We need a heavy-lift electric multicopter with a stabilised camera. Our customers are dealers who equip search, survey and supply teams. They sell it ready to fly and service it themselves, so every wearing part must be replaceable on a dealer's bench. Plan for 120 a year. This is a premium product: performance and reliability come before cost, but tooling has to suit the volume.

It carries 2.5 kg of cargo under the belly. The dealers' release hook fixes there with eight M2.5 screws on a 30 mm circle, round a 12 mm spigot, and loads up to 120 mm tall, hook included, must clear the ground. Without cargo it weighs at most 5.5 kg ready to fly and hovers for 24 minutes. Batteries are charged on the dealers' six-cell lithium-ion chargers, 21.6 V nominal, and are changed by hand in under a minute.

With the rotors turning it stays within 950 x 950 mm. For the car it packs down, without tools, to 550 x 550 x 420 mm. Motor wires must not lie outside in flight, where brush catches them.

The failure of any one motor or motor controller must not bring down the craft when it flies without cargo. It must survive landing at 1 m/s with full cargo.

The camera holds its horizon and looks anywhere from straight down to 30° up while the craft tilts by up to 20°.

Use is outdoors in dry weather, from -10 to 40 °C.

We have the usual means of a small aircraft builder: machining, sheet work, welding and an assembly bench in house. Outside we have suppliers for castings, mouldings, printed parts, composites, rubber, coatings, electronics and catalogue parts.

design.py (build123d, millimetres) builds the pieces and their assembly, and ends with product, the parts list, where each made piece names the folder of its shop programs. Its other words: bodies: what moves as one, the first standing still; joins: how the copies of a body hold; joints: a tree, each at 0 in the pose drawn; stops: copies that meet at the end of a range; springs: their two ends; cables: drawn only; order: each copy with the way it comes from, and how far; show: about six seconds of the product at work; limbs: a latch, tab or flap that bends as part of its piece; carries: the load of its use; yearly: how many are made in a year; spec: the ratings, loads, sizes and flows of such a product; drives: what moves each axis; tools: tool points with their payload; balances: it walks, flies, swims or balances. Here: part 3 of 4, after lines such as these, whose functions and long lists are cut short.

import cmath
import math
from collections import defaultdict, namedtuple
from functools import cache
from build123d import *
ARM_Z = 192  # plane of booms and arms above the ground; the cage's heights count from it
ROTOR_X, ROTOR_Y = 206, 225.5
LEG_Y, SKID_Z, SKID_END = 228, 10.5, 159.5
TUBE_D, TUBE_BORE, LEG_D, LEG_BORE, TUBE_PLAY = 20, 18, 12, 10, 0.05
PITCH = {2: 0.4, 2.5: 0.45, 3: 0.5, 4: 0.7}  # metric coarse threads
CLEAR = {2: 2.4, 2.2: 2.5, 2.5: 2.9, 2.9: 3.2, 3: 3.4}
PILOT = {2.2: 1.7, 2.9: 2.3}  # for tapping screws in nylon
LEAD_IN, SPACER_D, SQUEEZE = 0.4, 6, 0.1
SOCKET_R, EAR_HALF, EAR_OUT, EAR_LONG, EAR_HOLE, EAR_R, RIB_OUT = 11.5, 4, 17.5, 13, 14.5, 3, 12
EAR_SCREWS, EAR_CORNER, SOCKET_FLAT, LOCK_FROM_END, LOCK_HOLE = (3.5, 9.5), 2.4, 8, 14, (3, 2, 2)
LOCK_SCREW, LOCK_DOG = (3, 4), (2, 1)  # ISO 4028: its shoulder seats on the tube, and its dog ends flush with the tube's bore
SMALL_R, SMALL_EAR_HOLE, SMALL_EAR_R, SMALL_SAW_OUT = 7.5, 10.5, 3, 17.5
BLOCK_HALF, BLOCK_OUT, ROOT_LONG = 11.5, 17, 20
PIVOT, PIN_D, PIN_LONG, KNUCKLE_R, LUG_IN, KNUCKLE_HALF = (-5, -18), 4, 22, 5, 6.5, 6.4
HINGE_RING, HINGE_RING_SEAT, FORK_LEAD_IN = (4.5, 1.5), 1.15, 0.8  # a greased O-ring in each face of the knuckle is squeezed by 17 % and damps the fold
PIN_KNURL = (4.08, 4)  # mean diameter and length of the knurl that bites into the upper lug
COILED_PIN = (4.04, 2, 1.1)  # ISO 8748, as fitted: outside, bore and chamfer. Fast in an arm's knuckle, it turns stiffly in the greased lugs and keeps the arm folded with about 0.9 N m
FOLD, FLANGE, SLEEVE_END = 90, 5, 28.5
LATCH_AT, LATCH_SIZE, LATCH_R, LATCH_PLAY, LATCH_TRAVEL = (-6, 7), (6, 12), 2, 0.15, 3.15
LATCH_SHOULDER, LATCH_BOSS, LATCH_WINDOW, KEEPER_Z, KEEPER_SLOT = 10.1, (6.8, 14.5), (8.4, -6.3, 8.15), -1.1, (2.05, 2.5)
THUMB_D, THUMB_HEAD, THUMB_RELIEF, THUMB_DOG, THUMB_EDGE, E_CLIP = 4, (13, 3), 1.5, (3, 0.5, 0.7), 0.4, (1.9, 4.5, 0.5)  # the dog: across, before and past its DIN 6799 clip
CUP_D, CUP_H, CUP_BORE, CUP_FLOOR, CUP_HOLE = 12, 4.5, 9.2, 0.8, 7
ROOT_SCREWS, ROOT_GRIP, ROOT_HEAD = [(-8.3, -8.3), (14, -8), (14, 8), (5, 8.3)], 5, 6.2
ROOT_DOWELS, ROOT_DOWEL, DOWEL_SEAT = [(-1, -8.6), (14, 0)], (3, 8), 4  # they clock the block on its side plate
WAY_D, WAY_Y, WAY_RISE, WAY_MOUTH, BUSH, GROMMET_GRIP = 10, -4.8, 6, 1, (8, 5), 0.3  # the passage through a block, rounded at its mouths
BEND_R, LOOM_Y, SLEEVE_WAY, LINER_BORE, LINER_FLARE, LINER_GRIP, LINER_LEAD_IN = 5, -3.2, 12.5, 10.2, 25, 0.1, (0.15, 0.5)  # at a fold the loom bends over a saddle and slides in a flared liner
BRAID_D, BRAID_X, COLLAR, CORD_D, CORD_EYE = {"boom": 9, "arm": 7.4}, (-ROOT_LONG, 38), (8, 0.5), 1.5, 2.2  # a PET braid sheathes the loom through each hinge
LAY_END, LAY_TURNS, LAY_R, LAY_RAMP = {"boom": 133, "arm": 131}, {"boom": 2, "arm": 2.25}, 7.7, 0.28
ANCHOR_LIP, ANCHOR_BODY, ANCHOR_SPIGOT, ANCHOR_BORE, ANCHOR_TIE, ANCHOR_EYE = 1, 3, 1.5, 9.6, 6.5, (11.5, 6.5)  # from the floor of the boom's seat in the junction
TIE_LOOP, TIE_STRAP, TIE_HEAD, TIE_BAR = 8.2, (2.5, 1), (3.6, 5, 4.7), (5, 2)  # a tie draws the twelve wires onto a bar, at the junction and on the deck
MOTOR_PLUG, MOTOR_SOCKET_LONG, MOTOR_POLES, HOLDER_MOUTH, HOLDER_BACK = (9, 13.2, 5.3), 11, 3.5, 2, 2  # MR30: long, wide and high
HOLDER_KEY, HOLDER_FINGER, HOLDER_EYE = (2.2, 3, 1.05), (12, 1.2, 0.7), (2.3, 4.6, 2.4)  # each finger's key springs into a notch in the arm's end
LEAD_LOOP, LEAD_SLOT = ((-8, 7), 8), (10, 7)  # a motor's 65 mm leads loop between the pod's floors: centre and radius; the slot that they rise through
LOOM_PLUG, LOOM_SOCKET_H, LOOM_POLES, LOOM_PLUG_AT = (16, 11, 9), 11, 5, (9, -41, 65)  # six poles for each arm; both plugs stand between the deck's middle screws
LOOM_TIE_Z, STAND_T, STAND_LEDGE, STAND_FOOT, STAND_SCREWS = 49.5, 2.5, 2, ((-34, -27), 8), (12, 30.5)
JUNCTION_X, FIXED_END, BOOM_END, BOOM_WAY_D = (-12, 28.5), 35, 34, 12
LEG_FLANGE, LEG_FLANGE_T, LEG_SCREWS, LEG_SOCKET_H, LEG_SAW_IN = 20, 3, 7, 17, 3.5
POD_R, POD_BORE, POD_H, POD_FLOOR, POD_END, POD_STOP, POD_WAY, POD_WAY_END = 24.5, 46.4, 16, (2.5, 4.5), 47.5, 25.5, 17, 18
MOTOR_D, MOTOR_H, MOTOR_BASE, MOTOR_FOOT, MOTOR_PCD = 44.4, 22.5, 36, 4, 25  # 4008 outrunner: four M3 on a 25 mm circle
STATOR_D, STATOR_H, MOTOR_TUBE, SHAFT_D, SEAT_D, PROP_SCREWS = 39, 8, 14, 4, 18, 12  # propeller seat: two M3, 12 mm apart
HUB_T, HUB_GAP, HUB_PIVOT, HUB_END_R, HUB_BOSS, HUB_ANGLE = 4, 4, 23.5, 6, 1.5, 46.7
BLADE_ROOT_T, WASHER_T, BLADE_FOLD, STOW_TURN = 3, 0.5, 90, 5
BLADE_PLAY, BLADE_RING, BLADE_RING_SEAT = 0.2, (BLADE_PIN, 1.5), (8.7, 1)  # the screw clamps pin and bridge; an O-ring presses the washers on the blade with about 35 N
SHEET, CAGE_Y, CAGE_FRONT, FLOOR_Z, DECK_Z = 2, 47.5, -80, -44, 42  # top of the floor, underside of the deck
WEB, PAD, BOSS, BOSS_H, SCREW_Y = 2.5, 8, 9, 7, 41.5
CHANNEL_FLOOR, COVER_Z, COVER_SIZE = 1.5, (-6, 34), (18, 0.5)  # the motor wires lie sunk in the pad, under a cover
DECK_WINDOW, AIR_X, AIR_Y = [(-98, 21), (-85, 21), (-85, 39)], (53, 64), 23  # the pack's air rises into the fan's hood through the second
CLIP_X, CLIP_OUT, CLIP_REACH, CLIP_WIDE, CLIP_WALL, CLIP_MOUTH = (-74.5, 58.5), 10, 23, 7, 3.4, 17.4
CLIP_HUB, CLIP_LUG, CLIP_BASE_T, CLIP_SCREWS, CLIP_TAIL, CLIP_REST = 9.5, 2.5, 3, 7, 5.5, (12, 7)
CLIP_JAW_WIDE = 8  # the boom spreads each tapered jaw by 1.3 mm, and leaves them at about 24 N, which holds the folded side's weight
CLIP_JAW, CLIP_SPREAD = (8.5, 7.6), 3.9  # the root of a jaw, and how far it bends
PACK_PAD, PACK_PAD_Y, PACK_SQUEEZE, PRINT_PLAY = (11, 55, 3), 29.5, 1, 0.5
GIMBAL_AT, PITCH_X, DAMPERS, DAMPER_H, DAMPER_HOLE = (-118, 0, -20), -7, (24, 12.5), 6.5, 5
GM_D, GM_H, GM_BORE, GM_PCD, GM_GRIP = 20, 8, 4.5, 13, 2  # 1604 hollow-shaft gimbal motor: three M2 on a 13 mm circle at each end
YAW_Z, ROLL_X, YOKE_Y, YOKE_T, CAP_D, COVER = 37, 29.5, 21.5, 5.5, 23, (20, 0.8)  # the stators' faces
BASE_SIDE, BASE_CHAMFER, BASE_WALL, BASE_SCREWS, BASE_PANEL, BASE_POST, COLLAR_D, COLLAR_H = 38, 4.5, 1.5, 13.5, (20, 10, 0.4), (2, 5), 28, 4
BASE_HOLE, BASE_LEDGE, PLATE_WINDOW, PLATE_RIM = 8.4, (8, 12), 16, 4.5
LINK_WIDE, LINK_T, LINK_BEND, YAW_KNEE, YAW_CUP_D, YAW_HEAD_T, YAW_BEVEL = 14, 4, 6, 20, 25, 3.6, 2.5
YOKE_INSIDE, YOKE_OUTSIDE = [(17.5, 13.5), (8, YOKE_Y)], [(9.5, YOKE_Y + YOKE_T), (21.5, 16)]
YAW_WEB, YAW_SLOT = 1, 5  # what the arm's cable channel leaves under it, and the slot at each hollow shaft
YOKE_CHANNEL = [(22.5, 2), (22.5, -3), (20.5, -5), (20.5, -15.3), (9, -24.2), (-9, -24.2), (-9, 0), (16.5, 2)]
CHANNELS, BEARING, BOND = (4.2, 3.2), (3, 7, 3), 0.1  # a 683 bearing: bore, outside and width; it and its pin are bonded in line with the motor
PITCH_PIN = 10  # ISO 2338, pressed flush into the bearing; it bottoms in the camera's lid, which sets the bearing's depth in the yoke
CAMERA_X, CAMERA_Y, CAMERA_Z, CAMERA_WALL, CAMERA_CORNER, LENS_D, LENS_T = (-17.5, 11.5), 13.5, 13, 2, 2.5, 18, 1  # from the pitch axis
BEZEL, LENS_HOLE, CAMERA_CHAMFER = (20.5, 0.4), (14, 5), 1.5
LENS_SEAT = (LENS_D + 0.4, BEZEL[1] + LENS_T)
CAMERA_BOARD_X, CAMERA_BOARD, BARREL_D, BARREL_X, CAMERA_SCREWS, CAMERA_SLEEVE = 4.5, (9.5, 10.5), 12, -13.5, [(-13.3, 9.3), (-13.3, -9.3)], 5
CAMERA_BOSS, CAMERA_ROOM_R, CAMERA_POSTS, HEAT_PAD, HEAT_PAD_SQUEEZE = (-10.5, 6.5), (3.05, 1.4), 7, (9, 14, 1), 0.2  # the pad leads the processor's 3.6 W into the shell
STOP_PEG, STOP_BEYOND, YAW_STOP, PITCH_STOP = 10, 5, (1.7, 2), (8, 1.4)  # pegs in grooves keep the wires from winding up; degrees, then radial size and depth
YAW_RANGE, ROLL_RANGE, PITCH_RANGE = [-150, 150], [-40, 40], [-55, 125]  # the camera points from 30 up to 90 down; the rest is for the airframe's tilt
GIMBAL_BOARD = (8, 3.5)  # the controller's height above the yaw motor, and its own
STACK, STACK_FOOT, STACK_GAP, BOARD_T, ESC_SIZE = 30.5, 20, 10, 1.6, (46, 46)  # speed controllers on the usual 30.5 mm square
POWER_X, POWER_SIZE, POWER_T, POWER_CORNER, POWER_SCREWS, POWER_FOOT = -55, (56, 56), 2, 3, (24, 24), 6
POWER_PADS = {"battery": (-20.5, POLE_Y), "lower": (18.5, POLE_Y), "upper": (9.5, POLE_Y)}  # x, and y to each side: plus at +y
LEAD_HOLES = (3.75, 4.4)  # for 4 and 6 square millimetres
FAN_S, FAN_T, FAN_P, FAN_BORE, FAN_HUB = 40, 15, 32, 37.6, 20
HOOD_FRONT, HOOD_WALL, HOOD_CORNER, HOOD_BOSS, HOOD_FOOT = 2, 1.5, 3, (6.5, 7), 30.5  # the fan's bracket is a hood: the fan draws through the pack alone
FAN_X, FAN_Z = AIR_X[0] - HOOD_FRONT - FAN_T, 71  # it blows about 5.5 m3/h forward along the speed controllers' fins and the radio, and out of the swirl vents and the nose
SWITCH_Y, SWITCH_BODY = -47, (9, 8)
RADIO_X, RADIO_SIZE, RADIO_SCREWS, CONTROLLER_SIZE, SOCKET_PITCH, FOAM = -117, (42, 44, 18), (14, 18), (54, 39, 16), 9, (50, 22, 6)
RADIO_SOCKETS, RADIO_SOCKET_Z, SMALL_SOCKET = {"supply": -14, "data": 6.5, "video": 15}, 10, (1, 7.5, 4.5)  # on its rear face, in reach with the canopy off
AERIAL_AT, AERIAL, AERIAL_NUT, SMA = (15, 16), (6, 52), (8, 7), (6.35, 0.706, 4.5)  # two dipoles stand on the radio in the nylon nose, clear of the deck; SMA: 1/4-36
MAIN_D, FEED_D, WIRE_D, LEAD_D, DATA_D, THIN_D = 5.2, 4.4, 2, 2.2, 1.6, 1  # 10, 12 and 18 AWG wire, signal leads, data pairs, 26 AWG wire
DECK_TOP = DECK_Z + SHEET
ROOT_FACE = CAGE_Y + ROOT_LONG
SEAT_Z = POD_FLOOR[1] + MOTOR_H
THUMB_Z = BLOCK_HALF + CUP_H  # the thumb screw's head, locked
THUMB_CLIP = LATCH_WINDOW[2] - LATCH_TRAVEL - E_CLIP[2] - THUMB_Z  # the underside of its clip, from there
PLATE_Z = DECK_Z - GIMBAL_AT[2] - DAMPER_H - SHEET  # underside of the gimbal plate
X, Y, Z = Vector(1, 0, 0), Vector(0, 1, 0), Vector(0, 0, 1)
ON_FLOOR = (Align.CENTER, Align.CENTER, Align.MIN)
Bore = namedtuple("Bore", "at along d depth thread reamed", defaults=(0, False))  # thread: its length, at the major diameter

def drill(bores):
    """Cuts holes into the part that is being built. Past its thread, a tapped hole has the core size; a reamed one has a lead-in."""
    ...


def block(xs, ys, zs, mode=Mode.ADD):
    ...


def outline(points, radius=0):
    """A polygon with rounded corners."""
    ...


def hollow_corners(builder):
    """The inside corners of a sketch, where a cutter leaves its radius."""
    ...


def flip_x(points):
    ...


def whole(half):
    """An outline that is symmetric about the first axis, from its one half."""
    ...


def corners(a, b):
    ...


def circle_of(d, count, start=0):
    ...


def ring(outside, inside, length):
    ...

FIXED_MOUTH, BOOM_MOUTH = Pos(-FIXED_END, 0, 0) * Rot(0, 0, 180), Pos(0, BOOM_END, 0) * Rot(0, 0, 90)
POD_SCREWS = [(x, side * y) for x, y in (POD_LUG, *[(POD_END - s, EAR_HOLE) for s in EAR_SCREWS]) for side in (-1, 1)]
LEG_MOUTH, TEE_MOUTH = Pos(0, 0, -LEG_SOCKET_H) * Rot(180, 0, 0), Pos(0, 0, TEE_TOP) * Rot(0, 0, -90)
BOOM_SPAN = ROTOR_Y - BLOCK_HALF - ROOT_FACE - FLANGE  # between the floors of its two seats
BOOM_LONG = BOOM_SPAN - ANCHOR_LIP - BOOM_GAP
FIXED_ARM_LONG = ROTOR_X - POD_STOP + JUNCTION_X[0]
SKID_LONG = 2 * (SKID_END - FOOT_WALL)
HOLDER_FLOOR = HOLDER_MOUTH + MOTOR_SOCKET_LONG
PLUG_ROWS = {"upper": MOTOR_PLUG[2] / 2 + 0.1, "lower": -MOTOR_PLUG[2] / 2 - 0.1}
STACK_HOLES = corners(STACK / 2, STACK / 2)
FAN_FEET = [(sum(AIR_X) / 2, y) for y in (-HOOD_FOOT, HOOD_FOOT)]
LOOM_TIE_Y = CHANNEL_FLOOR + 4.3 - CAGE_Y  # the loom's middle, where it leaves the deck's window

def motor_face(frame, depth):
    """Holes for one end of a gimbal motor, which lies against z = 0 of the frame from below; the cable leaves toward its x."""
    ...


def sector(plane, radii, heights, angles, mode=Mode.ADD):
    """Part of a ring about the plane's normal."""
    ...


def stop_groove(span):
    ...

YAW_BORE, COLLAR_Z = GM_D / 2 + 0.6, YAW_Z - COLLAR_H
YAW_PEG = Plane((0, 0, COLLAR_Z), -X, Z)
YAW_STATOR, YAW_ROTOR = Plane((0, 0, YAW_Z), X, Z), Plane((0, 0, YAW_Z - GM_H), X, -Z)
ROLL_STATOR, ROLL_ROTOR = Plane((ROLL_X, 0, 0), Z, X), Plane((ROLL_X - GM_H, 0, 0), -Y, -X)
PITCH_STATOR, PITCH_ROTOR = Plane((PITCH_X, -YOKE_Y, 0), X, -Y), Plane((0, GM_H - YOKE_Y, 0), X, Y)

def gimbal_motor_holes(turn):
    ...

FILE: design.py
def base_plan(inset):
    half, cut = BASE_SIDE / 2 - inset, BASE_CHAMFER - 0.6 * inset
    return outline(whole([(-half, half - cut), (cut - half, half), (half - cut, half), (half, half - cut)]), 1)


def make_gimbal_base():
    with BuildPart() as part:
        extrude(Pos(0, 0, YAW_Z) * base_plan(0), amount=PLATE_Z - YAW_Z)
        extrude(Pos(0, 0, YAW_Z + GM_GRIP) * base_plan(BASE_WALL), amount=PLATE_Z, mode=Mode.SUBTRACT)
        with BuildSketch(Plane.XY.offset(YAW_Z)):
            Circle(COLLAR_D / 2)
            Circle(YAW_BORE, mode=Mode.SUBTRACT)
        extrude(amount=-COLLAR_H)
        sector(YAW_PEG, (GM_D / 2, YAW_BORE + YAW_STOP[0] + PRINT_PLAY), (0, YAW_STOP[1] + PRINT_PLAY), stop_groove(YAW_RANGE), Mode.SUBTRACT)
        with Locations((0, 0, (YAW_Z + PLATE_Z) / 2)), PolarLocations(BASE_SIDE / 2, 4):  # sunk panels
            Box(2 * BASE_PANEL[2], BASE_PANEL[0], BASE_PANEL[1], mode=Mode.SUBTRACT)
        with Locations((0, 0, YAW_Z)), PolarLocations((BASE_SIDE - BASE_CHAMFER) / math.sqrt(2), 4, 45):  # corner posts
            Box(2 * BASE_POST[0], BASE_POST[1], PLATE_Z - YAW_Z, align=ON_FLOOR)
        with Locations(*[(x, y, YAW_Z) for x, y in corners(BASE_SCREWS, BASE_SCREWS)]):
            Cylinder(3, PLATE_Z - YAW_Z, align=ON_FLOOR)
        for s in (-1, 1):  # ledges for the controller
            block((-BASE_LEDGE[0], BASE_LEDGE[0]), (s * BASE_LEDGE[1], s * (BASE_SIDE / 2 - 1)), (YAW_Z + 1, YAW_Z + GIMBAL_BOARD[0]))
        drill(motor_face(YAW_STATOR, 2))
        drill([Bore((0, 0, YAW_Z), Z, BASE_HOLE, GM_GRIP), *[Bore((x, y, PLATE_Z), -Z, PILOT[2.2], PLATE_Z - YAW_Z) for x, y in corners(BASE_SCREWS, BASE_SCREWS)]])
    return part.part


def make_gimbal_controller():
    with BuildPart() as part:
        block((-10, 10), (-16, 16), (0, 1.2))
        block((-7, 7), (-11, 11), (1.2, GIMBAL_BOARD[1]))
    return part.part


YAW_TOP, YAW_UNDER, YAW_LIP = YAW_Z - GM_H, YAW_Z - GM_H - YAW_HEAD_T, COLLAR_Z - 0.6
YAW_INNER_KNEE = YAW_KNEE - LINK_T * math.tan(math.radians(22.5))
YAW_FLOOR = [(YAW_INNER_KNEE + YAW_WEB / 2, YAW_UNDER + YAW_WEB), (ROLL_X + YAW_WEB, YAW_UNDER - ROLL_X + YAW_INNER_KNEE + YAW_WEB / 2)]  # the slanted floor of the arm's channel


def yaw_arm_holes():
    return [*motor_face(YAW_ROTOR, YAW_HEAD_T - GM_GRIP), *motor_face(ROLL_STATOR, LINK_T - GM_GRIP)]

def make_yaw_arm():
    top, under, back, rim, (knee, elbow) = YAW_TOP, YAW_UNDER, ROLL_X + LINK_T, YAW_CUP_D / 2, YAW_FLOOR
    with BuildPart() as part:
        with BuildSketch(Plane.XZ) as side:  # it slants at 45 degrees between the two motors
            add(outline([(0, top), (YAW_KNEE, top), (back, top - back + YAW_KNEE), (back, 0), (ROLL_X, 0), (ROLL_X, under - ROLL_X + YAW_INNER_KNEE), (YAW_INNER_KNEE, under), (0, under)]))
            fillet([v for v in side.vertices() if v.X > 1 and v.Y > 1], LINK_BEND)
        extrude(amount=LINK_WIDE / 2, both=True)
        with BuildSketch(Plane.XY.offset(under)):
            Circle(rim)
        extrude(amount=YAW_LIP - under)
        bevel = [(rim - YAW_BEVEL, under), (rim, under), (rim, under + YAW_BEVEL)]  # the cup's bevels let the yoke roll through its range, and stop it a little beyond
        for points in (bevel, flip_x(bevel)):
            extrude(Plane.YZ * outline(points), amount=rim, both=True, mode=Mode.SUBTRACT)
        sector(YAW_PEG, (YAW_BORE, YAW_BORE + YAW_STOP[0]), (-1, YAW_STOP[1]), (-STOP_PEG, STOP_PEG))
        drill([Bore((0, 0, top), Z, 2 * YAW_BORE, GM_H)])
        with Locations(ROLL_STATOR):
            Cylinder(GM_D / 2 + 0.5, LINK_T, align=ON_FLOOR)
        channel = outline([(0, knee[1]), knee, elbow, (elbow[0], 0), (back, 0), (back, YAW_LIP), (0, YAW_LIP)])  # for the cables
        extrude(Plane.XZ * channel, amount=CHANNELS[0] / 2, both=True, mode=Mode.SUBTRACT)
        with BuildSketch(YAW_ROTOR, ROLL_STATOR), Locations((YAW_SLOT / 2, 0)):
            SlotCenterToCenter(YAW_SLOT, CHANNELS[0])
        extrude(amount=LINK_T, mode=Mode.SUBTRACT)
        drill(yaw_arm_holes())
    return part.part


def yoke_seat():
    return Bore((PITCH_X, YOKE_Y + YOKE_T - COVER[1], 0), -Y, BEARING[1] + BOND, YOKE_T + 2)


def make_yoke():
    out = YOKE_Y + YOKE_T
    with BuildPart() as part:
        extrude(outline(whole([*YOKE_INSIDE, (PITCH_X, YOKE_Y), (PITCH_X, out), *YOKE_OUTSIDE])), amount=LINK_WIDE / 2, both=True)
        with Locations(ROLL_ROTOR):
            Cylinder(GM_D / 2 + 0.5, LINK_T, align=ON_FLOOR)
        for s in (-1, 1):
            with Locations(Plane((PITCH_X, s * YOKE_Y, 0), z_dir=s * Y)):
                Cylinder(CAP_D / 2, YOKE_T, align=ON_FLOOR)
            drill([Bore((PITCH_X, s * out, 0), -s * Y, COVER[0] + 0.3, COVER[1])])
        extrude(outline(YOKE_CHANNEL), amount=CHANNELS[1] / 2, both=True, mode=Mode.SUBTRACT)  # for the cables
        drill([*motor_face(ROLL_ROTOR, 3), *motor_face(PITCH_STATOR, 3)])
        sector(Plane((PITCH_X, YOKE_Y, 0), -X, -Y), (PITCH_STOP[0] - PRINT_PLAY, CAP_D / 2 + 1), (0, -PITCH_STOP[1] - PRINT_PLAY), stop_groove(PITCH_RANGE), Mode.SUBTRACT)
        drill([yoke_seat()])
    return part.part


def make_yoke_cover():
    with BuildPart() as part:
        Cylinder(COVER[0] / 2, COVER[1], align=ON_FLOOR)
    return part.part


def camera_side(inset):
    return outline(whole([(CAMERA_X[0] + inset, CAMERA_Z - inset), (CAMERA_X[1] - inset, CAMERA_Z - inset)]), CAMERA_CORNER - inset)


def camera_shell_holes():
    """For the pitch motor and its cable, for the lid, and for the camera module."""
    motor = [Bore(PITCH_ROTOR.from_local_coords((*p, 0)), Y, CLEAR[2], GM_GRIP) for p in gimbal_motor_holes(0)]
    return ([*motor, Bore((0, -CAMERA_Y, 0), Y, GM_BORE, CAMERA_WALL)], [Bore((x, CAMERA_Y - CAMERA_WALL, z), -Y, 2, 6.5, 5) for x, z in CAMERA_SCREWS],
            [Bore((CAMERA_X[1], y, 0), -X, CLEAR[2], CAMERA_WALL) for y in (-CAMERA_POSTS, CAMERA_POSTS)])


def make_camera_shell():
    seam, (boss_x, boss_z), inner_z, front = CAMERA_Y - CAMERA_WALL, CAMERA_BOSS, CAMERA_Z - CAMERA_WALL, CAMERA_X[0]
    with BuildPart() as part:
        extrude(Plane.XZ.offset(CAMERA_Y) * camera_side(0), amount=-CAMERA_Y - seam)
        extrude(outline([(front, -CAMERA_Y), (front + CAMERA_CHAMFER, -CAMERA_Y), (front, CAMERA_CHAMFER - CAMERA_Y)]), amount=CAMERA_Z, both=True, mode=Mode.SUBTRACT)
        with BuildSketch(Plane.XZ.offset(CAMERA_Y)):
            Circle(CAP_D / 2 - 0.1)
            Circle(GM_D / 2 + 0.4, mode=Mode.SUBTRACT)
        extrude(amount=CAMERA_SLEEVE)
        with BuildSketch(Plane.XZ.offset(seam)) as room:
            add(outline(whole([(front + CAMERA_WALL, boss_z), (boss_x, boss_z), (boss_x, inner_z), (CAMERA_X[1] - CAMERA_WALL, inner_z)])))
            bosses = hollow_corners(room)
            fillet([v for v in room.vertices() if v not in bosses], CAMERA_ROOM_R[0])
            fillet(hollow_corners(room), CAMERA_ROOM_R[1])
        extrude(amount=-2 * seam, mode=Mode.SUBTRACT)
        drill([*[Bore((front, 0, 0), X, d, depth) for d, depth in (BEZEL, LENS_SEAT, LENS_HOLE)], *[b for some in camera_shell_holes() for b in some]])
    return part.part


def camera_lid_seat():
    return Bore((0, YOKE_Y - 1, 0), -Y, BEARING[0] + BOND, PITCH_PIN - BEARING[2] - 1)


def make_camera_lid():
    seam = CAMERA_Y - CAMERA_WALL
    with BuildPart() as part:
        extrude(Plane.XZ.offset(-seam) * camera_side(0), amount=-CAMERA_WALL)
        chamfer(part.edges().group_by(Axis.Y)[-1], 0.6)
        with Locations(Plane((0, CAMERA_Y - 1, 0), z_dir=Y)):
            Cylinder(CAP_D / 2 - 0.7, YOKE_Y - CAMERA_Y, align=ON_FLOOR)
        sector(Plane((0, YOKE_Y, 0), -X, -Y), (PITCH_STOP[0], CAP_D / 2 - 1), (2, -PITCH_STOP[1]), (-STOP_PEG, STOP_PEG))
        drill([camera_lid_seat(), *[Bore((x, seam, z), Y, CLEAR[2], CAMERA_WALL) for x, z in CAMERA_SCREWS]])
    return part.part


CAMERA_BACK = CAMERA_X[1] - CAMERA_WALL
HEAT_PAD_X = CAMERA_BACK - HEAT_PAD[2] + HEAT_PAD_SQUEEZE


def make_camera_module():
    (wide, high), holder = CAMERA_BOARD, BARREL_D / 2 + 0.3
    with BuildPart() as part:
        block((CAMERA_BOARD_X, CAMERA_BOARD_X + BOARD_T), (-wide, wide), (-high, high))
        block((CAMERA_BOARD_X - 6, CAMERA_BOARD_X), (-holder, holder), (-holder, holder))
        with Locations(Plane((CAMERA_BOARD_X, 0, 0), z_dir=-X)):
            Cylinder(BARREL_D / 2, CAMERA_BOARD_X - BARREL_X, align=ON_FLOOR)
        block((CAMERA_BOARD_X, HEAT_PAD_X), (-HEAT_PAD[0] / 2, HEAT_PAD[0] / 2), (-HEAT_PAD[1] / 2, HEAT_PAD[1] / 2))  # the processor's heat spreader
        with Locations(*[Plane((CAMERA_BACK, y, 0), z_dir=-X) for y in (-CAMERA_POSTS, CAMERA_POSTS)]):
            Cylinder(2, CAMERA_BACK - CAMERA_BOARD_X, align=ON_FLOOR)
        drill([Bore((CAMERA_BACK, y, 0), -X, 2, CAMERA_BACK - CAMERA_BOARD_X) for y in (-CAMERA_POSTS, CAMERA_POSTS)])
    return part.part


def make_lens_window():
    with BuildPart() as part:
        Cylinder(LENS_D / 2, LENS_T, align=ON_FLOOR)
    return part.part


# ================================================================ electrics
def make_power_board():
    with BuildPart() as part:
        with BuildSketch():
            RectangleRounded(*POWER_SIZE, POWER_CORNER)
            with Locations(*corners(*POWER_SCREWS)):
                Circle(1.6, mode=Mode.SUBTRACT)
            for name, (x, y) in POWER_PADS.items():  # the heavy leads are soldered into these holes
                with Locations((x, y), (x, -y)):
                    Circle(LEAD_HOLES[name == "battery"] / 2, mode=Mode.SUBTRACT)
        extrude(amount=POWER_T)
    return part.part


def make_speed_controller():
    with BuildPart() as part:
        with BuildSketch():
            RectangleRounded(*ESC_SIZE, 3)
            with Locations(*STACK_HOLES):
                Circle(1.6, mode=Mode.SUBTRACT)
        extrude(amount=BOARD_T)
        block((-11, 11), (-17, 17), (-2.5, BOARD_T + 2))  # transistors under their heat sink
        with Locations((0, 0, BOARD_T + 2)), GridLocations(1, 4, 1, 9):
            Box(22, 1.4, 2.5, align=ON_FLOOR)
        block((18, 23), (-6, 6), (BOARD_T, BOARD_T + 3.5))  # signal socket
    return part.part


def make_flight_controller():
    with BuildPart() as part:
        with BuildSketch():
            RectangleRounded(*CONTROLLER_SIZE[:2], 3)
        extrude(amount=CONTROLLER_SIZE[2])
        chamfer(part.edges().group_by(Axis.Z)[-1], 1)
        with Locations((0, 0, CONTROLLER_SIZE[2] / 2)), GridLocations(CONTROLLER_SIZE[0], SOCKET_PITCH, 2, 4):  # sockets
            Box(2 * SMALL_SOCKET[0], *SMALL_SOCKET[1:], mode=Mode.SUBTRACT)
    return part.part


def make_radio():
    with BuildPart() as part:
        with BuildSketch():
            RectangleRounded(*RADIO_SIZE[:2], 3)
        extrude(amount=RADIO_SIZE[2])
        with Locations((0, 0, RADIO_SIZE[2])), GridLocations(1, 4, 1, 9):
            Box(RADIO_SIZE[0], 2, 8, mode=Mode.SUBTRACT)
        with Locations(*[(AERIAL_AT[0], y, RADIO_SIZE[2] - 5) for y in (-AERIAL_AT[1], AERIAL_AT[1])]):
            Cylinder(AERIAL_NUT[0] / 2 + 0.5, 5, align=ON_FLOOR)
            Cylinder(SMA[0] / 2, 5 + SMA[2], align=ON_FLOOR)
        with Locations(*[(RADIO_SIZE[0] / 2, y, RADIO_SOCKET_Z) for y in RADIO_SOCKETS.values()]):
            Box(2 * SMALL_SOCKET[0], *SMALL_SOCKET[1:], mode=Mode.SUBTRACT)
        drill([Bore((x, y, 0), Z, 3, 6) for x, y in corners(*RADIO_SCREWS)])
    return part.part


def make_radio_antenna():
    with BuildPart() as part:
        Cylinder(AERIAL[0] / 2, AERIAL[1], align=ON_FLOOR)
        fillet(part.edges().group_by(Axis.Z)[-1], 2)
        Cylinder(AERIAL_NUT[0] / 2, AERIAL_NUT[1], align=ON_FLOOR)
        drill([Bore((0, 0, 0), Z, SMA[0], SMA[2] + 1)])
    return part.part


def make_safety_switch():
    with BuildPart() as part:
        block((-SWITCH_BODY[0] / 2, SWITCH_BODY[0] / 2), (0, SWITCH_BODY[0]), (0, SWITCH_BODY[1]))
        with Locations(Plane((0, 0, SWITCH_BODY[1] / 2), z_dir=-Y)):
            Cylinder(3, 2, align=ON_FLOOR)
    return part.part


def make_fan_frame():
    with BuildPart() as part:
        with BuildSketch():
            RectangleRounded(FAN_S, FAN_S, 2.5)
            Circle(FAN_BORE / 2, mode=Mode.SUBTRACT)
            with Locations(*corners(FAN_P / 2, FAN_P / 2)):
                Circle(1.6, mode=Mode.SUBTRACT)
        extrude(amount=FAN_T)
        Cylinder(FAN_HUB / 2, 1.8, align=ON_FLOOR)
        with PolarLocations((FAN_HUB + FAN_BORE) / 4, 3, -90):
            Box((FAN_BORE - FAN_HUB) / 2 + 1, 3.4, 1.8, align=ON_FLOOR)
    return part.part


def make_fan_rotor():
    with BuildPart() as part:
        with Locations((0, 0, 2.2)):
            Cylinder(FAN_HUB / 2, FAN_T - 2.7, align=ON_FLOOR)
        with Locations((0, 0, FAN_T / 2 + 1)), PolarLocations(13.7, 7):
            Box(8.6, 9, 0.7, rotation=(45, 0, 0))
    return part.part


FAN_SCREWS = corners(FAN_P / 2, FAN_P / 2)[::3]


def make_fan_bracket():
    """A hood over the deck's air window, with the fan on its front."""
    (near, far), (boss, boss_high), top = AIR_X, HOOD_BOSS, FAN_Z + FAN_S / 2 + HOOD_WALL
    front, back = near - HOOD_FRONT, far + HOOD_WALL
    with BuildPart() as part:
        block((front, back), (-AIR_Y - HOOD_WALL, AIR_Y + HOOD_WALL), (DECK_TOP, top))
        fillet(part.edges().filter_by(Axis.X).group_by(Axis.Z)[-1], HOOD_CORNER)
        with BuildSketch(Plane.XY.offset(DECK_TOP)), Locations((sum(AIR_X) / 2, 0)):
            SlotCenterToCenter(2 * HOOD_FOOT, boss, rotation=90)
        extrude(amount=boss_high)
        block(AIR_X, (-AIR_Y, AIR_Y), (DECK_TOP, top - HOOD_WALL), Mode.SUBTRACT)
        with BuildSketch(Plane.YZ.offset(near)), Locations(*[(y, FAN_Z + z) for y, z in FAN_SCREWS]):
            Circle(boss / 2)
        extrude(amount=boss_high)
        drill([Bore((front, 0, FAN_Z), X, FAN_BORE, HOOD_FRONT), *[Bore((front, y, FAN_Z + z), X, PILOT[2.9], HOOD_FRONT + boss_high) for y, z in FAN_SCREWS],
               *[Bore((*p, DECK_TOP), Z, PILOT[2.2], boss_high) for p in FAN_FEET]])
    return part.part


# ================================================================ standard parts
HEADS = {"ISO4762": {2: (3.8, 2, 1.5), 2.5: (4.5, 2.5, 2), 3: (5.5, 3, 2.5)}, "ISO7380": {2.5: (4.7, 1.4, 1.5), 3: (5.7, 1.65, 2)},
         "ISO7045": {2: (4, 1.6, 1.2)}, "TAPPING": {2.2: (4.2, 1.8, 1.3), 2.9: (5.5, 2.4, 1.8)}}  # head across, high, key
SCREWS = {"Pinch screw, thread lock": ("ISO4762", 2.5, 8), "Socket screw, thread lock": ("ISO4762", 2.5, 6), "Plate screw, thread lock": ("ISO7380", 2.5, 6),
          "Motor screw, thread lock": ("ISO7380", 3, 6), "Root screw, thread lock": ("ISO7380", 3, 10), "Blade screw, thread lock": ("ISO4762", 3, 12),
          "Upper propeller screw, thread lock": ("ISO4762", 3, 16), "Lower propeller screw, thread lock": ("ISO4762", 3, 8),
          "Antenna screw, nylon patch": ("ISO7380", 2.5, 6), "Latch keeper screw, thread lock": ("ISO4026", 2, 5), "Canopy screw, thread lock": ("ISO4762", 2, 6),
          "Stack screw, thread lock": ("ISO4762", 3, 30), "Board screw": ("ISO7380", 3, 16), "Radio screw, thread lock": ("ISO4762", 3, 12), "Clip pivot screw": ("ISO4762", 3, 30),
          "Gimbal motor screw, thread lock": ("ISO7045", 2, 4), "Camera screw, thread lock": ("ISO7045", 2, 6),
          "Small tapping screw": ("TAPPING", 2.2, 6.5), "Tapping screw": ("TAPPING", 2.9, 9.5),
          "Long tapping screw": ("TAPPING", 2.9, 13), "Fan screw": ("TAPPING", 2.9, 22)}


@cache
def make_screw(standard, d, length):
    with BuildPart() as part:
        with Locations((0, 0, -length)):
            point = 0.8 * d if standard == "TAPPING" else 0.12 * d
            Cone(0.1 * d if standard == "TAPPING" else 0.38 * d, d / 2, point, align=ON_FLOOR)
            with Locations((0, 0, point)):
                Cylinder(d / 2, length - point, align=ON_FLOOR)
        head, high, key = HEADS[standard][d] if standard in HEADS else (d, 0, d / 2)
        if high:
            Cylinder(head / 2, high, align=ON_FLOOR)
            fillet(part.edges().group_by(Axis.Z)[-1], 0.25 if standard == "ISO4762" else 0.7 * high)
        with BuildSketch(Plane.XY.offset(high)):
            if standard in ("ISO7045", "TAPPING"):
                Rectangle(1.6 * key, 0.45)
                Rectangle(0.45, 1.6 * key)
            else:
                RegularPolygon(key / 2, 6, major_radius=False)
        extrude(amount=-(0.55 * high or 1.2), mode=Mode.SUBTRACT)
    return part.part


def make_lock_nut():
    with BuildPart() as part:
        with BuildSketch():
            RegularPolygon(5.5 / 2, 6, major_radius=False)
        extrude(amount=2.4)
        Cylinder(2.5, 4, align=ON_FLOOR)
        drill([Bore((0, 0, 0), Z, 3, 4)])
    return part.part


def make_o_ring(bore, cord):
    with BuildPart() as part:
        Torus((bore + cord) / 2, cord / 2)
    return part.part


def make_e_clip():
    groove, outside, thick = E_CLIP
    with BuildPart() as part:
        with BuildSketch():
            Circle(outside / 2)
            Circle(groove / 2, mode=Mode.SUBTRACT)
            add(outline(whole([(0, 0.42 * groove), (-groove / 2, 0.42 * groove), (-outside / 2, 0.6 * groove)])), mode=Mode.SUBTRACT)
        extrude(amount=thick)
    return part.part


def make_dowel(d, length):
    with BuildPart() as part:
        Cylinder(d / 2, length, align=ON_FLOOR)
        chamfer(part.edges().filter_by(GeomType.CIRCLE), d / 10)
    return part.part


def make_hinge_pin():
    with BuildPart() as part:
        add(make_dowel(PIN_D, PIN_LONG))
        with Locations((0, 0, PIN_LONG - PIN_KNURL[1])):
            Cylinder(PIN_KNURL[0] / 2, PIN_KNURL[1] - LEAD_IN, align=ON_FLOOR)
    return part.part


def make_coiled_pin():  # its coils are drawn as a plain tube
    d, bore, lead = COILED_PIN
    with BuildPart() as part:
        with BuildSketch(Plane.XZ), Locations((0, PIN_LONG / 2)):
            add(outline(whole([(bore / 2, PIN_LONG / 2), (d / 2 - LEAD_IN, PIN_LONG / 2), (d / 2, PIN_LONG / 2 - lead)])))
        revolve(axis=Axis.Z)
    return part.part


def make_lock_screw():
    """The origin lies on its shoulder, and the dog points along z."""
    (d, length), (dog, dog_long) = LOCK_SCREW, LOCK_DOG
    with BuildPart() as part:
        with Locations((0, 0, dog_long - length)):
            Cylinder(d / 2, length - dog_long, align=ON_FLOOR)
        Cylinder(dog / 2, dog_long, align=ON_FLOOR)
        with BuildSketch(Plane.XY.offset(dog_long - length)):
            RegularPolygon(d / 4, 6, major_radius=False)
        extrude(amount=1.2, mode=Mode.SUBTRACT)
    return part.part


def make_spacer(length, bore=3.2):
    return ring(SPACER_D, bore, length)


# ================================================================ where each copy goes, and in which order
PLACES, BODIES = defaultdict(list), defaultdict(list, frame=[])
JOINS, JOINTS, STOPS, SPRINGS, LIMBS, DRIVES, CABLES = [], [], [], [], [], [], []
CAGE = Pos(0, 0, ARM_Z)
GIMBAL = CAGE * Pos(*GIMBAL_AT)


def put(piece, place, body="frame"):
    PLACES[piece].append(place)
    BODIES[body].append(name := f"{piece}-{len(PLACES[piece])}")
    return name


def point(frame, *p):
    return [round(v, 3) for v in (frame * Pos(*p)).position]


def way(frame, v):
    return [round(c, 4) for c in (frame * Pos(Vector(v))).position - frame.position]


def step(copies, frame=CAGE, toward=Z, travel=40, **more):
    return {"put": [copies] if isinstance(copies, str) else list(copies), "from": way(frame, toward), "travel": travel, **more}


def group(name, steps, frame, toward, travel, **more):
    return [{"group": name, "steps": steps}, step("@" + name, frame, toward, travel, **more)]


def screws(kind, frame, spots, toward, body="frame"):
    """Screws whose heads face one way, as one step."""
    return step([put(kind, frame * Plane(p, z_dir=toward).location, body) for p in spots], frame, toward, SCREWS[kind][2] + 2)


def hinge(name, on, frame, at=(0, 0, 0), axis=Z, moves=None, kind="hinge", **more):
    JOINTS.append({"name": name, "type": kind, "on": on, "moves": moves or name, "at": point(frame, *at), "axis": way(frame, axis), **more})


def stops(joint, *ends):
    STOPS.extend({"joint": joint, "at": at, "between": [a, b]} for at, a, b in ends)


def pressed(piece, frame, into, toward, body="frame", travel=8):
    JOINS.append([name := put(piece, frame, body), into, "press"])
    return step(name, frame, toward, travel)


def lock_screw(mouth, body):
    return step(put("Tube lock screw, thread lock", mouth * Pos(-LOCK_FROM_END, 0, (TUBE_PLAY - TUBE_D) / 2), body), mouth, -Z, 8)


def clamp_screws(mouth, body, side=1):
    return [lock_screw(mouth, body), screws("Pinch screw, thread lock", mouth, [(-s, side * EAR_HOLE, EAR_HALF) for s in EAR_SCREWS], Z, body)]


UNSCREWED = round(360 * LATCH_TRAVEL / PITCH[THUMB_D])


def fold(name, frame, hand, holder, sleeve_piece, on, moves, after, coiled=False):
    """A hinge block's latch, lock, sleeve and pin: a solid one, or a coiled one where no clip holds the folded tube. Returns the sleeve and the steps."""
    (x, y), seat, pivot = (LATCH_AT[0] + LATCH_PLAY / 2, hand * LATCH_AT[1]), BLOCK_HALF + CUP_FLOOR, frame * Pos(PIVOT[0], hand * PIVOT[1], 0)
    latch_name, lock_name, shaft = f"{name} latch", f"{name} lock", frame * Pos(x, y, 0)
    latch = put("Fold latch", shaft, latch_name)
    keeper = screws("Latch keeper screw, thread lock", frame, [(LATCH_AT[0], hand * BLOCK_OUT, KEEPER_Z)], hand * Y, on)
    cup, spring = put("Spring cup", shaft * Pos(0, 0, BLOCK_HALF), on), put("Fold spring", shaft * Pos(0, 0, seat), on)
    thumb, clip = put("Thumb screw", shaft * Pos(0, 0, THUMB_Z), lock_name), put("E-clip", shaft * Pos(0, 0, THUMB_Z + THUMB_CLIP), lock_name)
    saddle = put("Loom saddle", frame * Rot(90 - 90 * hand, 0, 0), on)
    sleeve = put(sleeve_piece, frame, moves)
    liner = pressed("Sleeve liner", frame * Plane((0, hand * LOOM_Y, 0), z_dir=X).location, sleeve, Z, moves, SLEEVE_END)
    rings = [put("Hinge O-ring", pivot * Pos(0, 0, s * (LUG_IN + KNUCKLE_HALF - HINGE_RING_SEAT) / 2), moves) for s in (-1, 1)]
    pin_piece, pin_body, pin_seat = ("Coiled pin", moves, sleeve) if coiled else ("Hinge pin", on, holder)  # the solid pin's knurl is drawn plain
    pin = put(pin_piece, pivot * Pos(0, 0, -PIN_LONG / 2), pin_body)
    JOINS.extend([[pin, pin_seat, "press"], [saddle, holder, "glue"]])
    SPRINGS.append({"copy": spring, "from": [on, point(shaft, 0, 0, seat)], "to": [lock_name, point(shaft, 0, 0, THUMB_Z)]})
    hinge(latch_name, on, shaft, axis=-Z, kind="slide", range=[0, LATCH_TRAVEL], after={lock_name: UNSCREWED})
    hinge(lock_name, latch_name, shaft, kind="screw", pitch=PITCH[THUMB_D], range=[0, UNSCREWED], holds_by=[thumb, cup])
    hinge(f"{name} fold", on, pivot, axis=-hand * Z, moves=moves, range=[0, FOLD], after={lock_name: UNSCREWED, latch_name: LATCH_TRAVEL, **after},
          holds_by=[pin, holder] if coiled else [latch, sleeve], lifted=True)  # the latch holds it open; folded, a boom is held by its clip and an arm by its pin's friction
    stops(latch_name, (0, latch, sleeve), (LATCH_TRAVEL, thumb, cup))
    stops(lock_name, (0, thumb, cup), (UNSCREWED, clip, latch))
    stops(f"{name} fold", (0, sleeve, holder), (FOLD, sleeve, holder))
    knuckle = [step(sleeve), liner, step(rings[0], frame, -Z, 5), step(rings[1], frame, Z, 5)]
    freed = {latch: way(frame, -Z * LATCH_TRAVEL)}  # the screw is backed off to its clip, and pressed
    return sleeve, [step(latch, frame, -Z, 30), keeper, step(cup, frame, Z, 8), step(spring, frame, Z, 8), step(thumb, frame, Z, 20), step(clip, frame, X, 12),
                    step(saddle, frame, X, 8), *group(f"{name} sleeve", knuckle, frame, X, 20, aside=freed), step(pin, frame, Z, 25)]


STOWED, SENSE = {}, {}  # joint values that lay the blades along their arms; each rotor's sense, seen from above


def propeller(name, frame, upper, sense):
    """Hub and blades on a motor. frame: at the blades' plane, x along the hub."""
    base, bridge = put("Hub base", frame * Pos(0, 0, -HUB_GAP / 2 - HUB_T), name), put("Hub bridge", frame * Pos(0, 0, HUB_GAP / 2), name)
    rings, under, blades, over = [], [], [], []
    for k in (1, 2):
        pivot, blade_name = frame * Rot(0, 0, 180 * (k - 1)) * Pos(HUB_PIVOT, 0, 0), f"{name} blade {k}"
        rings.append(put("Blade O-ring", pivot * Pos(0, 0, -(HUB_GAP + BLADE_PLAY + BLADE_RING_SEAT[1]) / 2), name))
        under.append(put("Blade washer", pivot * Pos(0, 0, -HUB_GAP / 2), name))
        blades.append(put(f"{'Upper' if upper else 'Lower'} blade {'CCW' if sense > 0 else 'CW'}", pivot, blade_name))
        over.append(put("Blade washer", pivot * Pos(0, 0, BLADE_ROOT_T / 2), name))
        hinge(blade_name, name, pivot, range=[-BLADE_FOLD, BLADE_FOLD], holds_by=[under[-1], blades[-1]])
        stops(blade_name, (-BLADE_FOLD, blades[-1], base), (BLADE_FOLD, blades[-1], base))
    steps = [step(base), step(rings, travel=6), step(under, travel=6), step(blades, travel=6), step(over, travel=6), step(bridge, travel=6),
             screws("Blade screw, thread lock", frame, [(x, 0, -HUB_GAP / 2 - HUB_T) for x in (-HUB_PIVOT, HUB_PIVOT)], -Z, name)]
    steps, across = group(f"{name} propeller", steps, frame, Z if upper else -Z, 20), circle_of(PROP_SCREWS, 2, 90)
    if upper:
        spacers = [put("Propeller spacer", frame * Pos(*p, -HUB_GAP / 2 - HUB_T), name) for p in across]
        return [step(spacers, travel=12), *steps, screws("Upper propeller screw, thread lock", frame, [(*p, HUB_GAP / 2 + HUB_T) for p in across], Z, name)]
    return [*steps, screws("Lower propeller screw, thread lock", frame, [(*p, HUB_GAP / 2) for p in across], -Z, name)]


def pod(corner, frame, body, tube, lower_sense):
    """Two half pods with their motors, closed round an arm; frame's x points along the arm to the junction. Returns the arm's steps, its own and those of its propellers."""
    mouth, propellers = frame * Pos(POD_STOP, 0, 0), []
    holder = put("Plug holder", mouth, body)
    sockets, plugs = ([put(piece, mouth * Pos(x, 0, z), body) for z in PLUG_ROWS.values()] for piece, x in (("Motor socket", HOLDER_MOUTH), ("Motor plug", HOLDER_MOUTH - MOTOR_PLUG[0])))
    JOINS.extend([[holder, tube, "snap"], *[[socket, holder, "glue"] for socket in sockets]])
    inner = [step(tube), *group(f"{corner} loom's end", [step(holder), *[step(socket, frame, -X, 20) for socket in sockets]], frame, X, FIXED_ARM_LONG + 5)]  # the tube slides on over the loom
    steps = [step(plug, frame, -X, 10) for plug in plugs]  # while each half pod hangs beside the arm on its leads
    for level, half, up in (("upper", "Pod top", frame), ("lower", "Pod bottom", frame * Rot(180, 0, 0))):
        name, upper = f"{corner} {level} rotor", level == "upper"
        sense = -lower_sense if upper else lower_sense  # the pair turns in opposite senses
        turn = -HUB_ANGLE * lower_sense
        hub = frame * Rot(0, 0, turn) * Pos(0, 0, (1 if upper else -1) * (SEAT_Z + HUB_T + HUB_GAP / 2))
        cup, foot = put(half, up, body), up * Pos(0, 0, POD_FLOOR[1])
        motor = [put("Motor base", foot, body), put("Motor windings", foot, body), put("Motor bell", foot * Rot(0, 0, turn if upper else -turn), name)]
        fixing = screws("Motor screw, thread lock", up, [(*p, POD_FLOOR[0]) for p in circle_of(MOTOR_PCD, 4, 45)], -Z, body)
        steps += group(f"{corner} {level} half pod", [step(cup), step(motor, up, Z, 30), fixing], up, Z, 25)
        JOINS.append([cup, tube, "clamp"])
        hinge(name, body, frame, (0, 0, SEAT_Z if upper else -SEAT_Z))
        DRIVES.append({"joint": name, "by": motor[1:], "rated": 0.3, "peak": 0.45, "speed": 7000 * 6})
        propellers += propeller(name, hub, upper, sense)
        SENSE[name] = sense
        STOWED[corner] = {**STOWED.get(corner, {}), name: round(90 - turn - STOW_TURN * (lower_sense > 0), 1), f"{name} blade 1": -BLADE_FOLD, f"{name} blade 2": BLADE_FOLD}
    steps += [lock_screw(frame * Pos(POD_END, 0, 0), body),
              screws("Pinch screw, thread lock", frame, [(*p, EAR_HALF) for p in POD_SCREWS], Z, body)]
    return group(f"{corner} tube", inner, frame, -X, 30), steps, propellers


POLE = {True: "red rubber", False: "black rubber"}
LIT_SWITCH = {-1: "black rubber", 0: "white rubber", 1: "red rubber"}  # its three leads, side by side: contact, lamp and their common feed


def cable(d, finish, *legs):
    """legs: (body, frame, place, heading) along the cable's way."""
    CABLES.append({"d": d, "finish": finish, "through": [[body, point(frame, *p), way(frame, Vector(v).normalized())] for body, frame, p, v in legs]})


def run(body, frame, radius, *points):
    """Legs along straight runs through the points, with a bend of that radius at each corner."""
    p = [Vector(q) for q in points]
    ways = [(b - a).normalized() for a, b in zip(p, p[1:])]
    legs = [(p[0], ways[0])]
    for corner, a, b in zip(p[1:], ways, ways[1:]):
        back = radius * math.tan(math.radians(a.get_angle(b)) / 2)
        legs += [(corner - a * back, a), (corner + b * back, b)]
    legs.append((p[-1], ways[-1]))
    return [(body, frame, tuple(q), v) for k, (q, v) in enumerate(legs) if not k or (q - legs[k - 1][0]).length > 0.3]


ESC_Z = {"lower": DECK_TOP + STACK_FOOT, "upper": DECK_TOP + STACK_FOOT + BOARD_T + STACK_GAP}
UPPER_DECK_Z = ESC_Z["upper"] + BOARD_T + STACK_GAP


def jog(body, frame, start, end, heading):
    """Legs along two like arcs that set a cable aside and keep its heading."""
    start, end = Vector(start), Vector(end)
    chord = (end - start).normalized()
    return [(body, frame, tuple(p), v) for p, v in ((start, heading), ((start + end) / 2, chord * 2 * chord.dot(heading) - heading), (end, heading))]


def lay(body, frame, kind, middle, places, angle, count=20):
    """A wire's open helix in a tube that runs along the frame's x. middle: the loom's y in the braid; places: the wire's (y, z) in the loom, at each end."""
    def at(t):
        near, ramp, whole_turn = min(t, 1 - t), min(t, 1 - t, LAY_RAMP) / LAY_RAMP, 2 * math.pi * LAY_TURNS[kind]
        out, wound = ramp * ramp * (3 - 2 * ramp), (LAY_RAMP * ramp ** 3 * (1 - ramp / 2) + max(near - LAY_RAMP, 0)) / (1 - LAY_RAMP)
        place, spread = complex(*places[t > 0.5]), math.radians(angle) + whole_turn * (t > 0.5)
        turn = spread + cmath.phase(place / cmath.rect(1, spread)) * (1 - out) + whole_turn * math.copysign(wound, 0.5 - t)
        p = cmath.rect(abs(place) * (1 - out) + LAY_R * out, turn) + middle * (1 - out) * (t < 0.5)
        return Vector(BRAID_X[1] + t * (LAY_END[kind] - BRAID_X[1]), p.real, p.imag)
    return [(body, frame, tuple(at(k / count)), at(min(k / count + 1e-4, 1)) - at(max(k / count - 1e-4, 0))) for k in range(count + 1)]


def fan_out(places):
    """Each wire's angle in the helix: evenly spread, in the order in which they lie in the loom."""
    ranked = sorted(places, key=lambda p: math.atan2(p[1], p[0]))
    return {p: 360 * (k + 0.5) / len(places) - 180 for k, p in enumerate(ranked)}


def hinge_loom(kind, on, moves, frame, hand, eye):
    """The braid through a hinge, and the shock cord from its collar to the eye at the far end of the tube. Returns the collar's step."""
    near, far, collar = hand * WAY_Y, hand * LOOM_Y, BRAID_X[1] - COLLAR[0]
    cable(BRAID_D[kind], "black fabric", (on, frame, (BRAID_X[0], near, 0), X), (on, frame, (-8, near, 0), X),
          (moves, frame, (FLANGE + 2, far, 0), X), (moves, frame, (BRAID_X[1], far, 0), X))
    cable(CORD_D, "black fabric", (moves, frame, (collar, far, 0), X), (moves, frame, eye, X))
    return step(put(f"{kind.title()} collar", frame * Plane((collar, far, 0), z_dir=X).location, moves), frame, X, COLLAR[0])

def phase_wires(half, root, junction, boom, arm, pods):
    """Each arm's loom of six wires, from its plug on the deck down the side plate, through boom and junction, to two sockets; the speed controllers' pigtails; and the motors' own leads."""
    face, rows, bend = junction * Pos(JUNCTION_X[1], 0, 0), (-WIRE_D, 0, WIRE_D), 3.05 * WIRE_D
    (apart, plug_y, plug_z), ((loop_x, loop_y), loop_r), socket_back = LOOM_PLUG_AT, LEAD_LOOP, ROTOR_X - JUNCTION_X[1] - POD_STOP - HOLDER_FLOOR
    in_boom, in_arm = fan_out([(c, r) for c in (-3, -1, 1, 3) for r in rows]), fan_out([(c, r) for c in (-1, 1) for r in rows])
    for column, (folding, level) in zip((-3, -1, 1, 3), ((0, "lower"), (0, "upper"), (1, "lower"), (1, "upper"))):
        out, x, lane, upper = 1 if folding else -1, WAY_Y + column, abs(column) - 2, level == "upper"
        (pod_frame, carrier), z, up = pods[folding], PLUG_ROWS[level], 1 if upper else -1
        tube = face if folding else junction * Rot(0, 0, 180) * Pos(JUNCTION_X[1], 0, 0)
        for row in rows:
            y, pole, pin = LOOM_TIE_Y - row, MOTOR_POLES * row / WIRE_D, (out * apart + LOOM_POLES * row / WIRE_D, plug_y - up * LOOM_POLES / 2)
            top, pad, down = plug_z + LOOM_PLUG[2] + LOOM_SOCKET_H, ESC_Z[level] + BOARD_T + WIRE_D / 2, up * 1.25 - 26.25
            arch = top + bend + 3 * upper
            cable(WIRE_D, "black rubber", *run("frame", half, bend, (*pin, top), (*pin, arch), (pin[0], down, arch), (pin[0], down, pad), (pin[0], down + bend, pad)))
            legs = [*jog("frame", half, (*pin, plug_z), (x, y, LOOM_TIE_Z + 2), -Z), ("frame", half, (x, y, DECK_Z), -Z),
                    *run("frame", half, 8.2 - row, (x, y - 1, COVER_Z[1]), (x, y - 1, row), (x, 8 - ROOT_FACE, row)),
                    (boom, root, (FLANGE + 2, LOOM_Y + column, row), X), *lay(boom, root, "boom", LOOM_Y, [(column, row)] * 2, in_boom[column, row]),
                    *run(boom, junction, 9.2 - abs(column), (column, BLOCK_HALF + 2, row), (column, lane - WAY_Y, row), (out * (20 if folding else 14), lane - WAY_Y, row)),
                    (carrier, tube, (FLANGE + 2, up - out * LOOM_Y, row), X), *lay(carrier, tube, "arm", -out * LOOM_Y, [(up, row), (-pole, z)], in_arm[up, row])]
            cable(WIRE_D, "black rubber", *legs, (carrier, tube, (socket_back, -pole, z), X))
            motor, gap, radius = pod_frame * Rot(90 - 90 * up, 0, 0), POD_FLOOR[0] / 2, loop_r - row
            loop = [(carrier, motor, (loop_x + radius * a, loop_y + radius * b, gap), (b, -a, 0)) for a, b in ((0, -1), (-1, 0), (0, 1))]
            cable(WIRE_D, "black rubber", (carrier, motor, (POD_STOP + HOLDER_MOUTH - MOTOR_PLUG[0], pole, abs(z)), -X), (carrier, motor, (3, loop_y - radius, gap), -X), *loop,
                  *run(carrier, motor, bend, (-bend, loop_y + radius, gap), (0, loop_y + radius, gap), (0, loop_y + radius, POD_FLOOR[1] + MOTOR_FOOT + 0.75)))
    return (hinge_loom("boom", "frame", boom, root, 1, (FLANGE + BOOM_SPAN - ANCHOR_EYE[0], 0, -1.5 * WIRE_D - TIE_BAR[1] / 2)),
            hinge_loom("arm", boom, arm, face, -1, (socket_back - HOLDER_BACK - HOLDER_EYE[0], 0, 0)))


def tie(place, onto, body="frame"):
    JOINS.append([name := put("Cable tie", place, body), onto, "tie"])
    return {"put": [name], "in_place": "tied"}


def wing(side, plate, turn):
    """One side of the H. Returns the steps that belong to the side plate, to the boom, and to the propellers."""
    half, boom, arm = CAGE * Rot(0, 0, turn), f"{side} boom", f"{side} arm"
    fixed, folding = (f"{side} {end}" for end in (("front", "rear") if side == "left" else ("rear", "front")))
    root, junction = half * Pos(0, -ROOT_FACE, 0) * Rot(0, 0, -90), half * Pos(0, -ROTOR_Y, 0)
    face, leg = junction * Pos(JUNCTION_X[1], 0, 0), half * Pos(0, -LEG_Y, -BLOCK_HALF) * Rot(0, 0, -90)  # the ear points outboard, clear of the blades
    pods = [(junction * Pos(-ROTOR_X, 0, 0), boom), (junction * Pos(ROTOR_X, 0, 0) * Rot(0, 0, 180), arm)]
    holder, knot = put("Root block", root), put("Junction", junction, boom)
    boom_tube = put("Boom", root * Pos(FLANGE, 0, 0), boom)
    fixed_tube, folding_tube = put("Fixed arm", junction * Pos(JUNCTION_X[0], 0, 0) * Rot(0, 0, 180), boom), put("Folding arm", face * Pos(FLANGE, 0, 0), arm)
    fixed_arm, fixed_pod, fixed_props = pod(fixed, *pods[0], fixed_tube, 1)
    folding_arm, folding_pod, folding_props = pod(folding, *pods[1], folding_tube, -1)
    stowed = {**STOWED[fixed], **STOWED[folding], f"{side} clip": 90, f"{side} clip first jaw": CLIP_SPREAD, f"{side} clip second jaw": CLIP_SPREAD}
    boom_sleeve, root_steps = fold(boom, root, 1, holder, "Boom sleeve", "frame", boom, stowed)
    arm_sleeve, knot_steps = fold(arm, face, -1, knot, "Arm sleeve", boom, arm, {**stowed, f"{boom} lock": UNSCREWED, f"{boom} latch": LATCH_TRAVEL, f"{boom} fold": FOLD}, coiled=True)
    JOINS.extend([a, b, "clamp"] for a, b in ((boom_sleeve, boom_tube), (knot, boom_tube), (knot, fixed_tube), (arm_sleeve, folding_tube)))

    skid = Pos(0, leg.position.Y, SKID_Z)
    socket, leg_tube = put("Leg socket", leg, boom), put("Leg", leg * Rot(0, 90, 0), boom)
    tee, skid_tube = put("Skid tee", skid, boom), put("Skid", skid * Pos(-SKID_LONG / 2, 0, 0), boom)
    feet = [put("Foot", skid * Pos(s * SKID_END, 0, 0) * Rot(0, -90 * s, 0), boom) for s in (-1, 1)]
    JOINS.extend([[socket, leg_tube, "clamp"], [tee, leg_tube, "clamp"], [tee, skid_tube, "glue"], *[[foot, skid_tube, "press"] for foot in feet]])
    pinch = lambda mouth: screws("Pinch screw, thread lock", mouth, [(SMALL_EAR_HOLE, EAR_HALF, -SMALL_EAR_R)], Y, boom)
    knot_steps += [step(socket, leg, -Z, 10), screws("Socket screw, thread lock", leg, [(x, y, -LEG_FLANGE_T) for x, y in corners(LEG_SCREWS, LEG_SCREWS)], -Z, boom)]

    mount = Pos(CLIP_X[side == "right"], 0, 0) * half * Pos(0, -CAGE_Y, 0) * Rot(180, 0, 0)
    clip_name, pivot, reach = f"{side} clip", mount * Pos(0, CLIP_OUT, 0), CLIP_HUB + WASHER_T + CLIP_LUG
    clip_base, clip, washer = put("Clip base", mount), put("Clip", pivot, clip_name), put("Friction washer", pivot * Pos(0, 0, CLIP_HUB - SQUEEZE / 2))
    hinge(clip_name, "frame", pivot, range=[0, 90], holds_by=[washer, clip])
    stops(clip_name, (0, clip, clip_base), (90, clip, clip_base))
    for s, jaw in ((1, "first"), (-1, "second")):
        LIMBS.append({"name": f"{clip_name} {jaw} jaw", "of": clip, "box": [[CLIP_JAW[0], -CLIP_WIDE, min(s * 3.5, s * 15)], [CLIP_REACH + 15, CLIP_JAW_WIDE, max(s * 3.5, s * 15)]],
                      "at": point(pivot, CLIP_JAW[0], 0, s * CLIP_JAW[1]), "axis": way(pivot, -s * Y), "range": [0, CLIP_SPREAD]})
    dowels = [pressed("Root dowel", root * Plane((DOWEL_SEAT - ROOT_LONG, y, z), z_dir=-X).location, holder, Z) for y, z in ROOT_DOWELS]
    plate_steps = [step(plate), *group(f"{side} root", [step(holder), *dowels, *root_steps], root, X, 20),
                   screws("Root screw, thread lock", root, [(-ROOT_LONG - ROOT_GRIP, y, z) for y, z in ROOT_SCREWS], -X),
                   step(clip_base, mount, Y, 10), screws("Plate screw, thread lock", mount, [(0, CLIP_BASE_T, z) for z in (-CLIP_SCREWS, CLIP_SCREWS)], Y),
                   step(clip, mount, Y, 15), step(washer, mount, Y, 15), screws("Clip pivot screw", pivot, [(0, 0, reach)], Z),
                   step(put("Lock nut", pivot * Pos(0, 0, -reach) * Rot(180, 0, 0)), pivot, -Z, 8)]
    liner = pressed("Wire grommet", junction * Plane((JUNCTION_X[0] + BUSH[1], -WAY_Y, 0), z_dir=-X).location, knot, Z, boom)
    cover = put("Wire cover", half * Pos(WAY_Y, PAD - CAGE_Y, 0))
    JOINS.append([cover, plate, "glue"])
    boom_collar, arm_collar = phase_wires(half, root, junction, boom, arm, pods)
    seat = junction * Pos(0, BLOCK_HALF, 0) * Rot(0, 0, -90)
    anchor = put("Boom anchor", seat, boom)
    JOINS.append([anchor, knot, "glue"])
    # Both looms are led in through the arms' clamps, contacts first, turned at the well and drawn out through the boom's clamp. There they are tied to
    # the anchor and laid round their cords in the open; then the tubes slide on over them.
    wired = [step(knot), liner, *knot_steps, *group(f"{side} anchor", [step(anchor), tie(seat * Pos(-ANCHOR_TIE, 0, -TIE_BAR[1] / 2) * Rot(0, 90, 0) * Rot(0, 0, 90), anchor, boom)], seat, -X, 30),
             pressed("Well plug", junction * Pos(0, 0, BLOCK_HALF), knot, Z, boom), arm_collar,
             *fixed_arm, *clamp_screws(junction * FIXED_MOUTH, boom), *folding_arm, *clamp_screws(face * Pos(SLEEVE_END, 0, 0), arm, -1),
             boom_collar, step(boom_tube, root, -X, BOOM_LONG), *clamp_screws(junction * BOOM_MOUTH, boom)]
    # The contacts go on through hinge, side plate and deck, and click into their plugs; they come out again when a boom's tube is changed.
    stand, (apart, y, z) = f"Loom stand-{1 + turn // 180}", LOOM_PLUG_AT
    plugs, sockets = ([put(piece, half * Pos(x, y, high)) for x in (-apart, apart)] for piece, high in (("Loom plug", z), ("Loom socket", z + LOOM_PLUG[2])))
    JOINS.extend([plug, stand, "glue"] for plug in plugs)
    boom_steps = [*group(f"{side} wing", wired, root, X, 60), *clamp_screws(root * Pos(SLEEVE_END, 0, 0), boom),
                  step(plugs, travel=12), tie(half * Pos(WAY_Y, LOOM_TIE_Y + TIE_BAR[1] / 2, LOOM_TIE_Z), stand), step(sockets, travel=10), *fixed_pod, *folding_pod,
                  step(leg_tube, leg, -Z, 25), pinch(leg * LEG_MOUTH),
                  *group(f"{side} skid", [step(tee), step(skid_tube, skid, -X, SKID_LONG), step(feet[0], skid, -X, 20), step(feet[1], skid, X, 20)], skid, -Z, 25),
                  pinch(skid * TEE_MOUTH), {"put": [cover], "path": [way(half, Y * 5), [110, 0, 0]]}]
    return plate_steps, boom_steps, fixed_props + folding_props
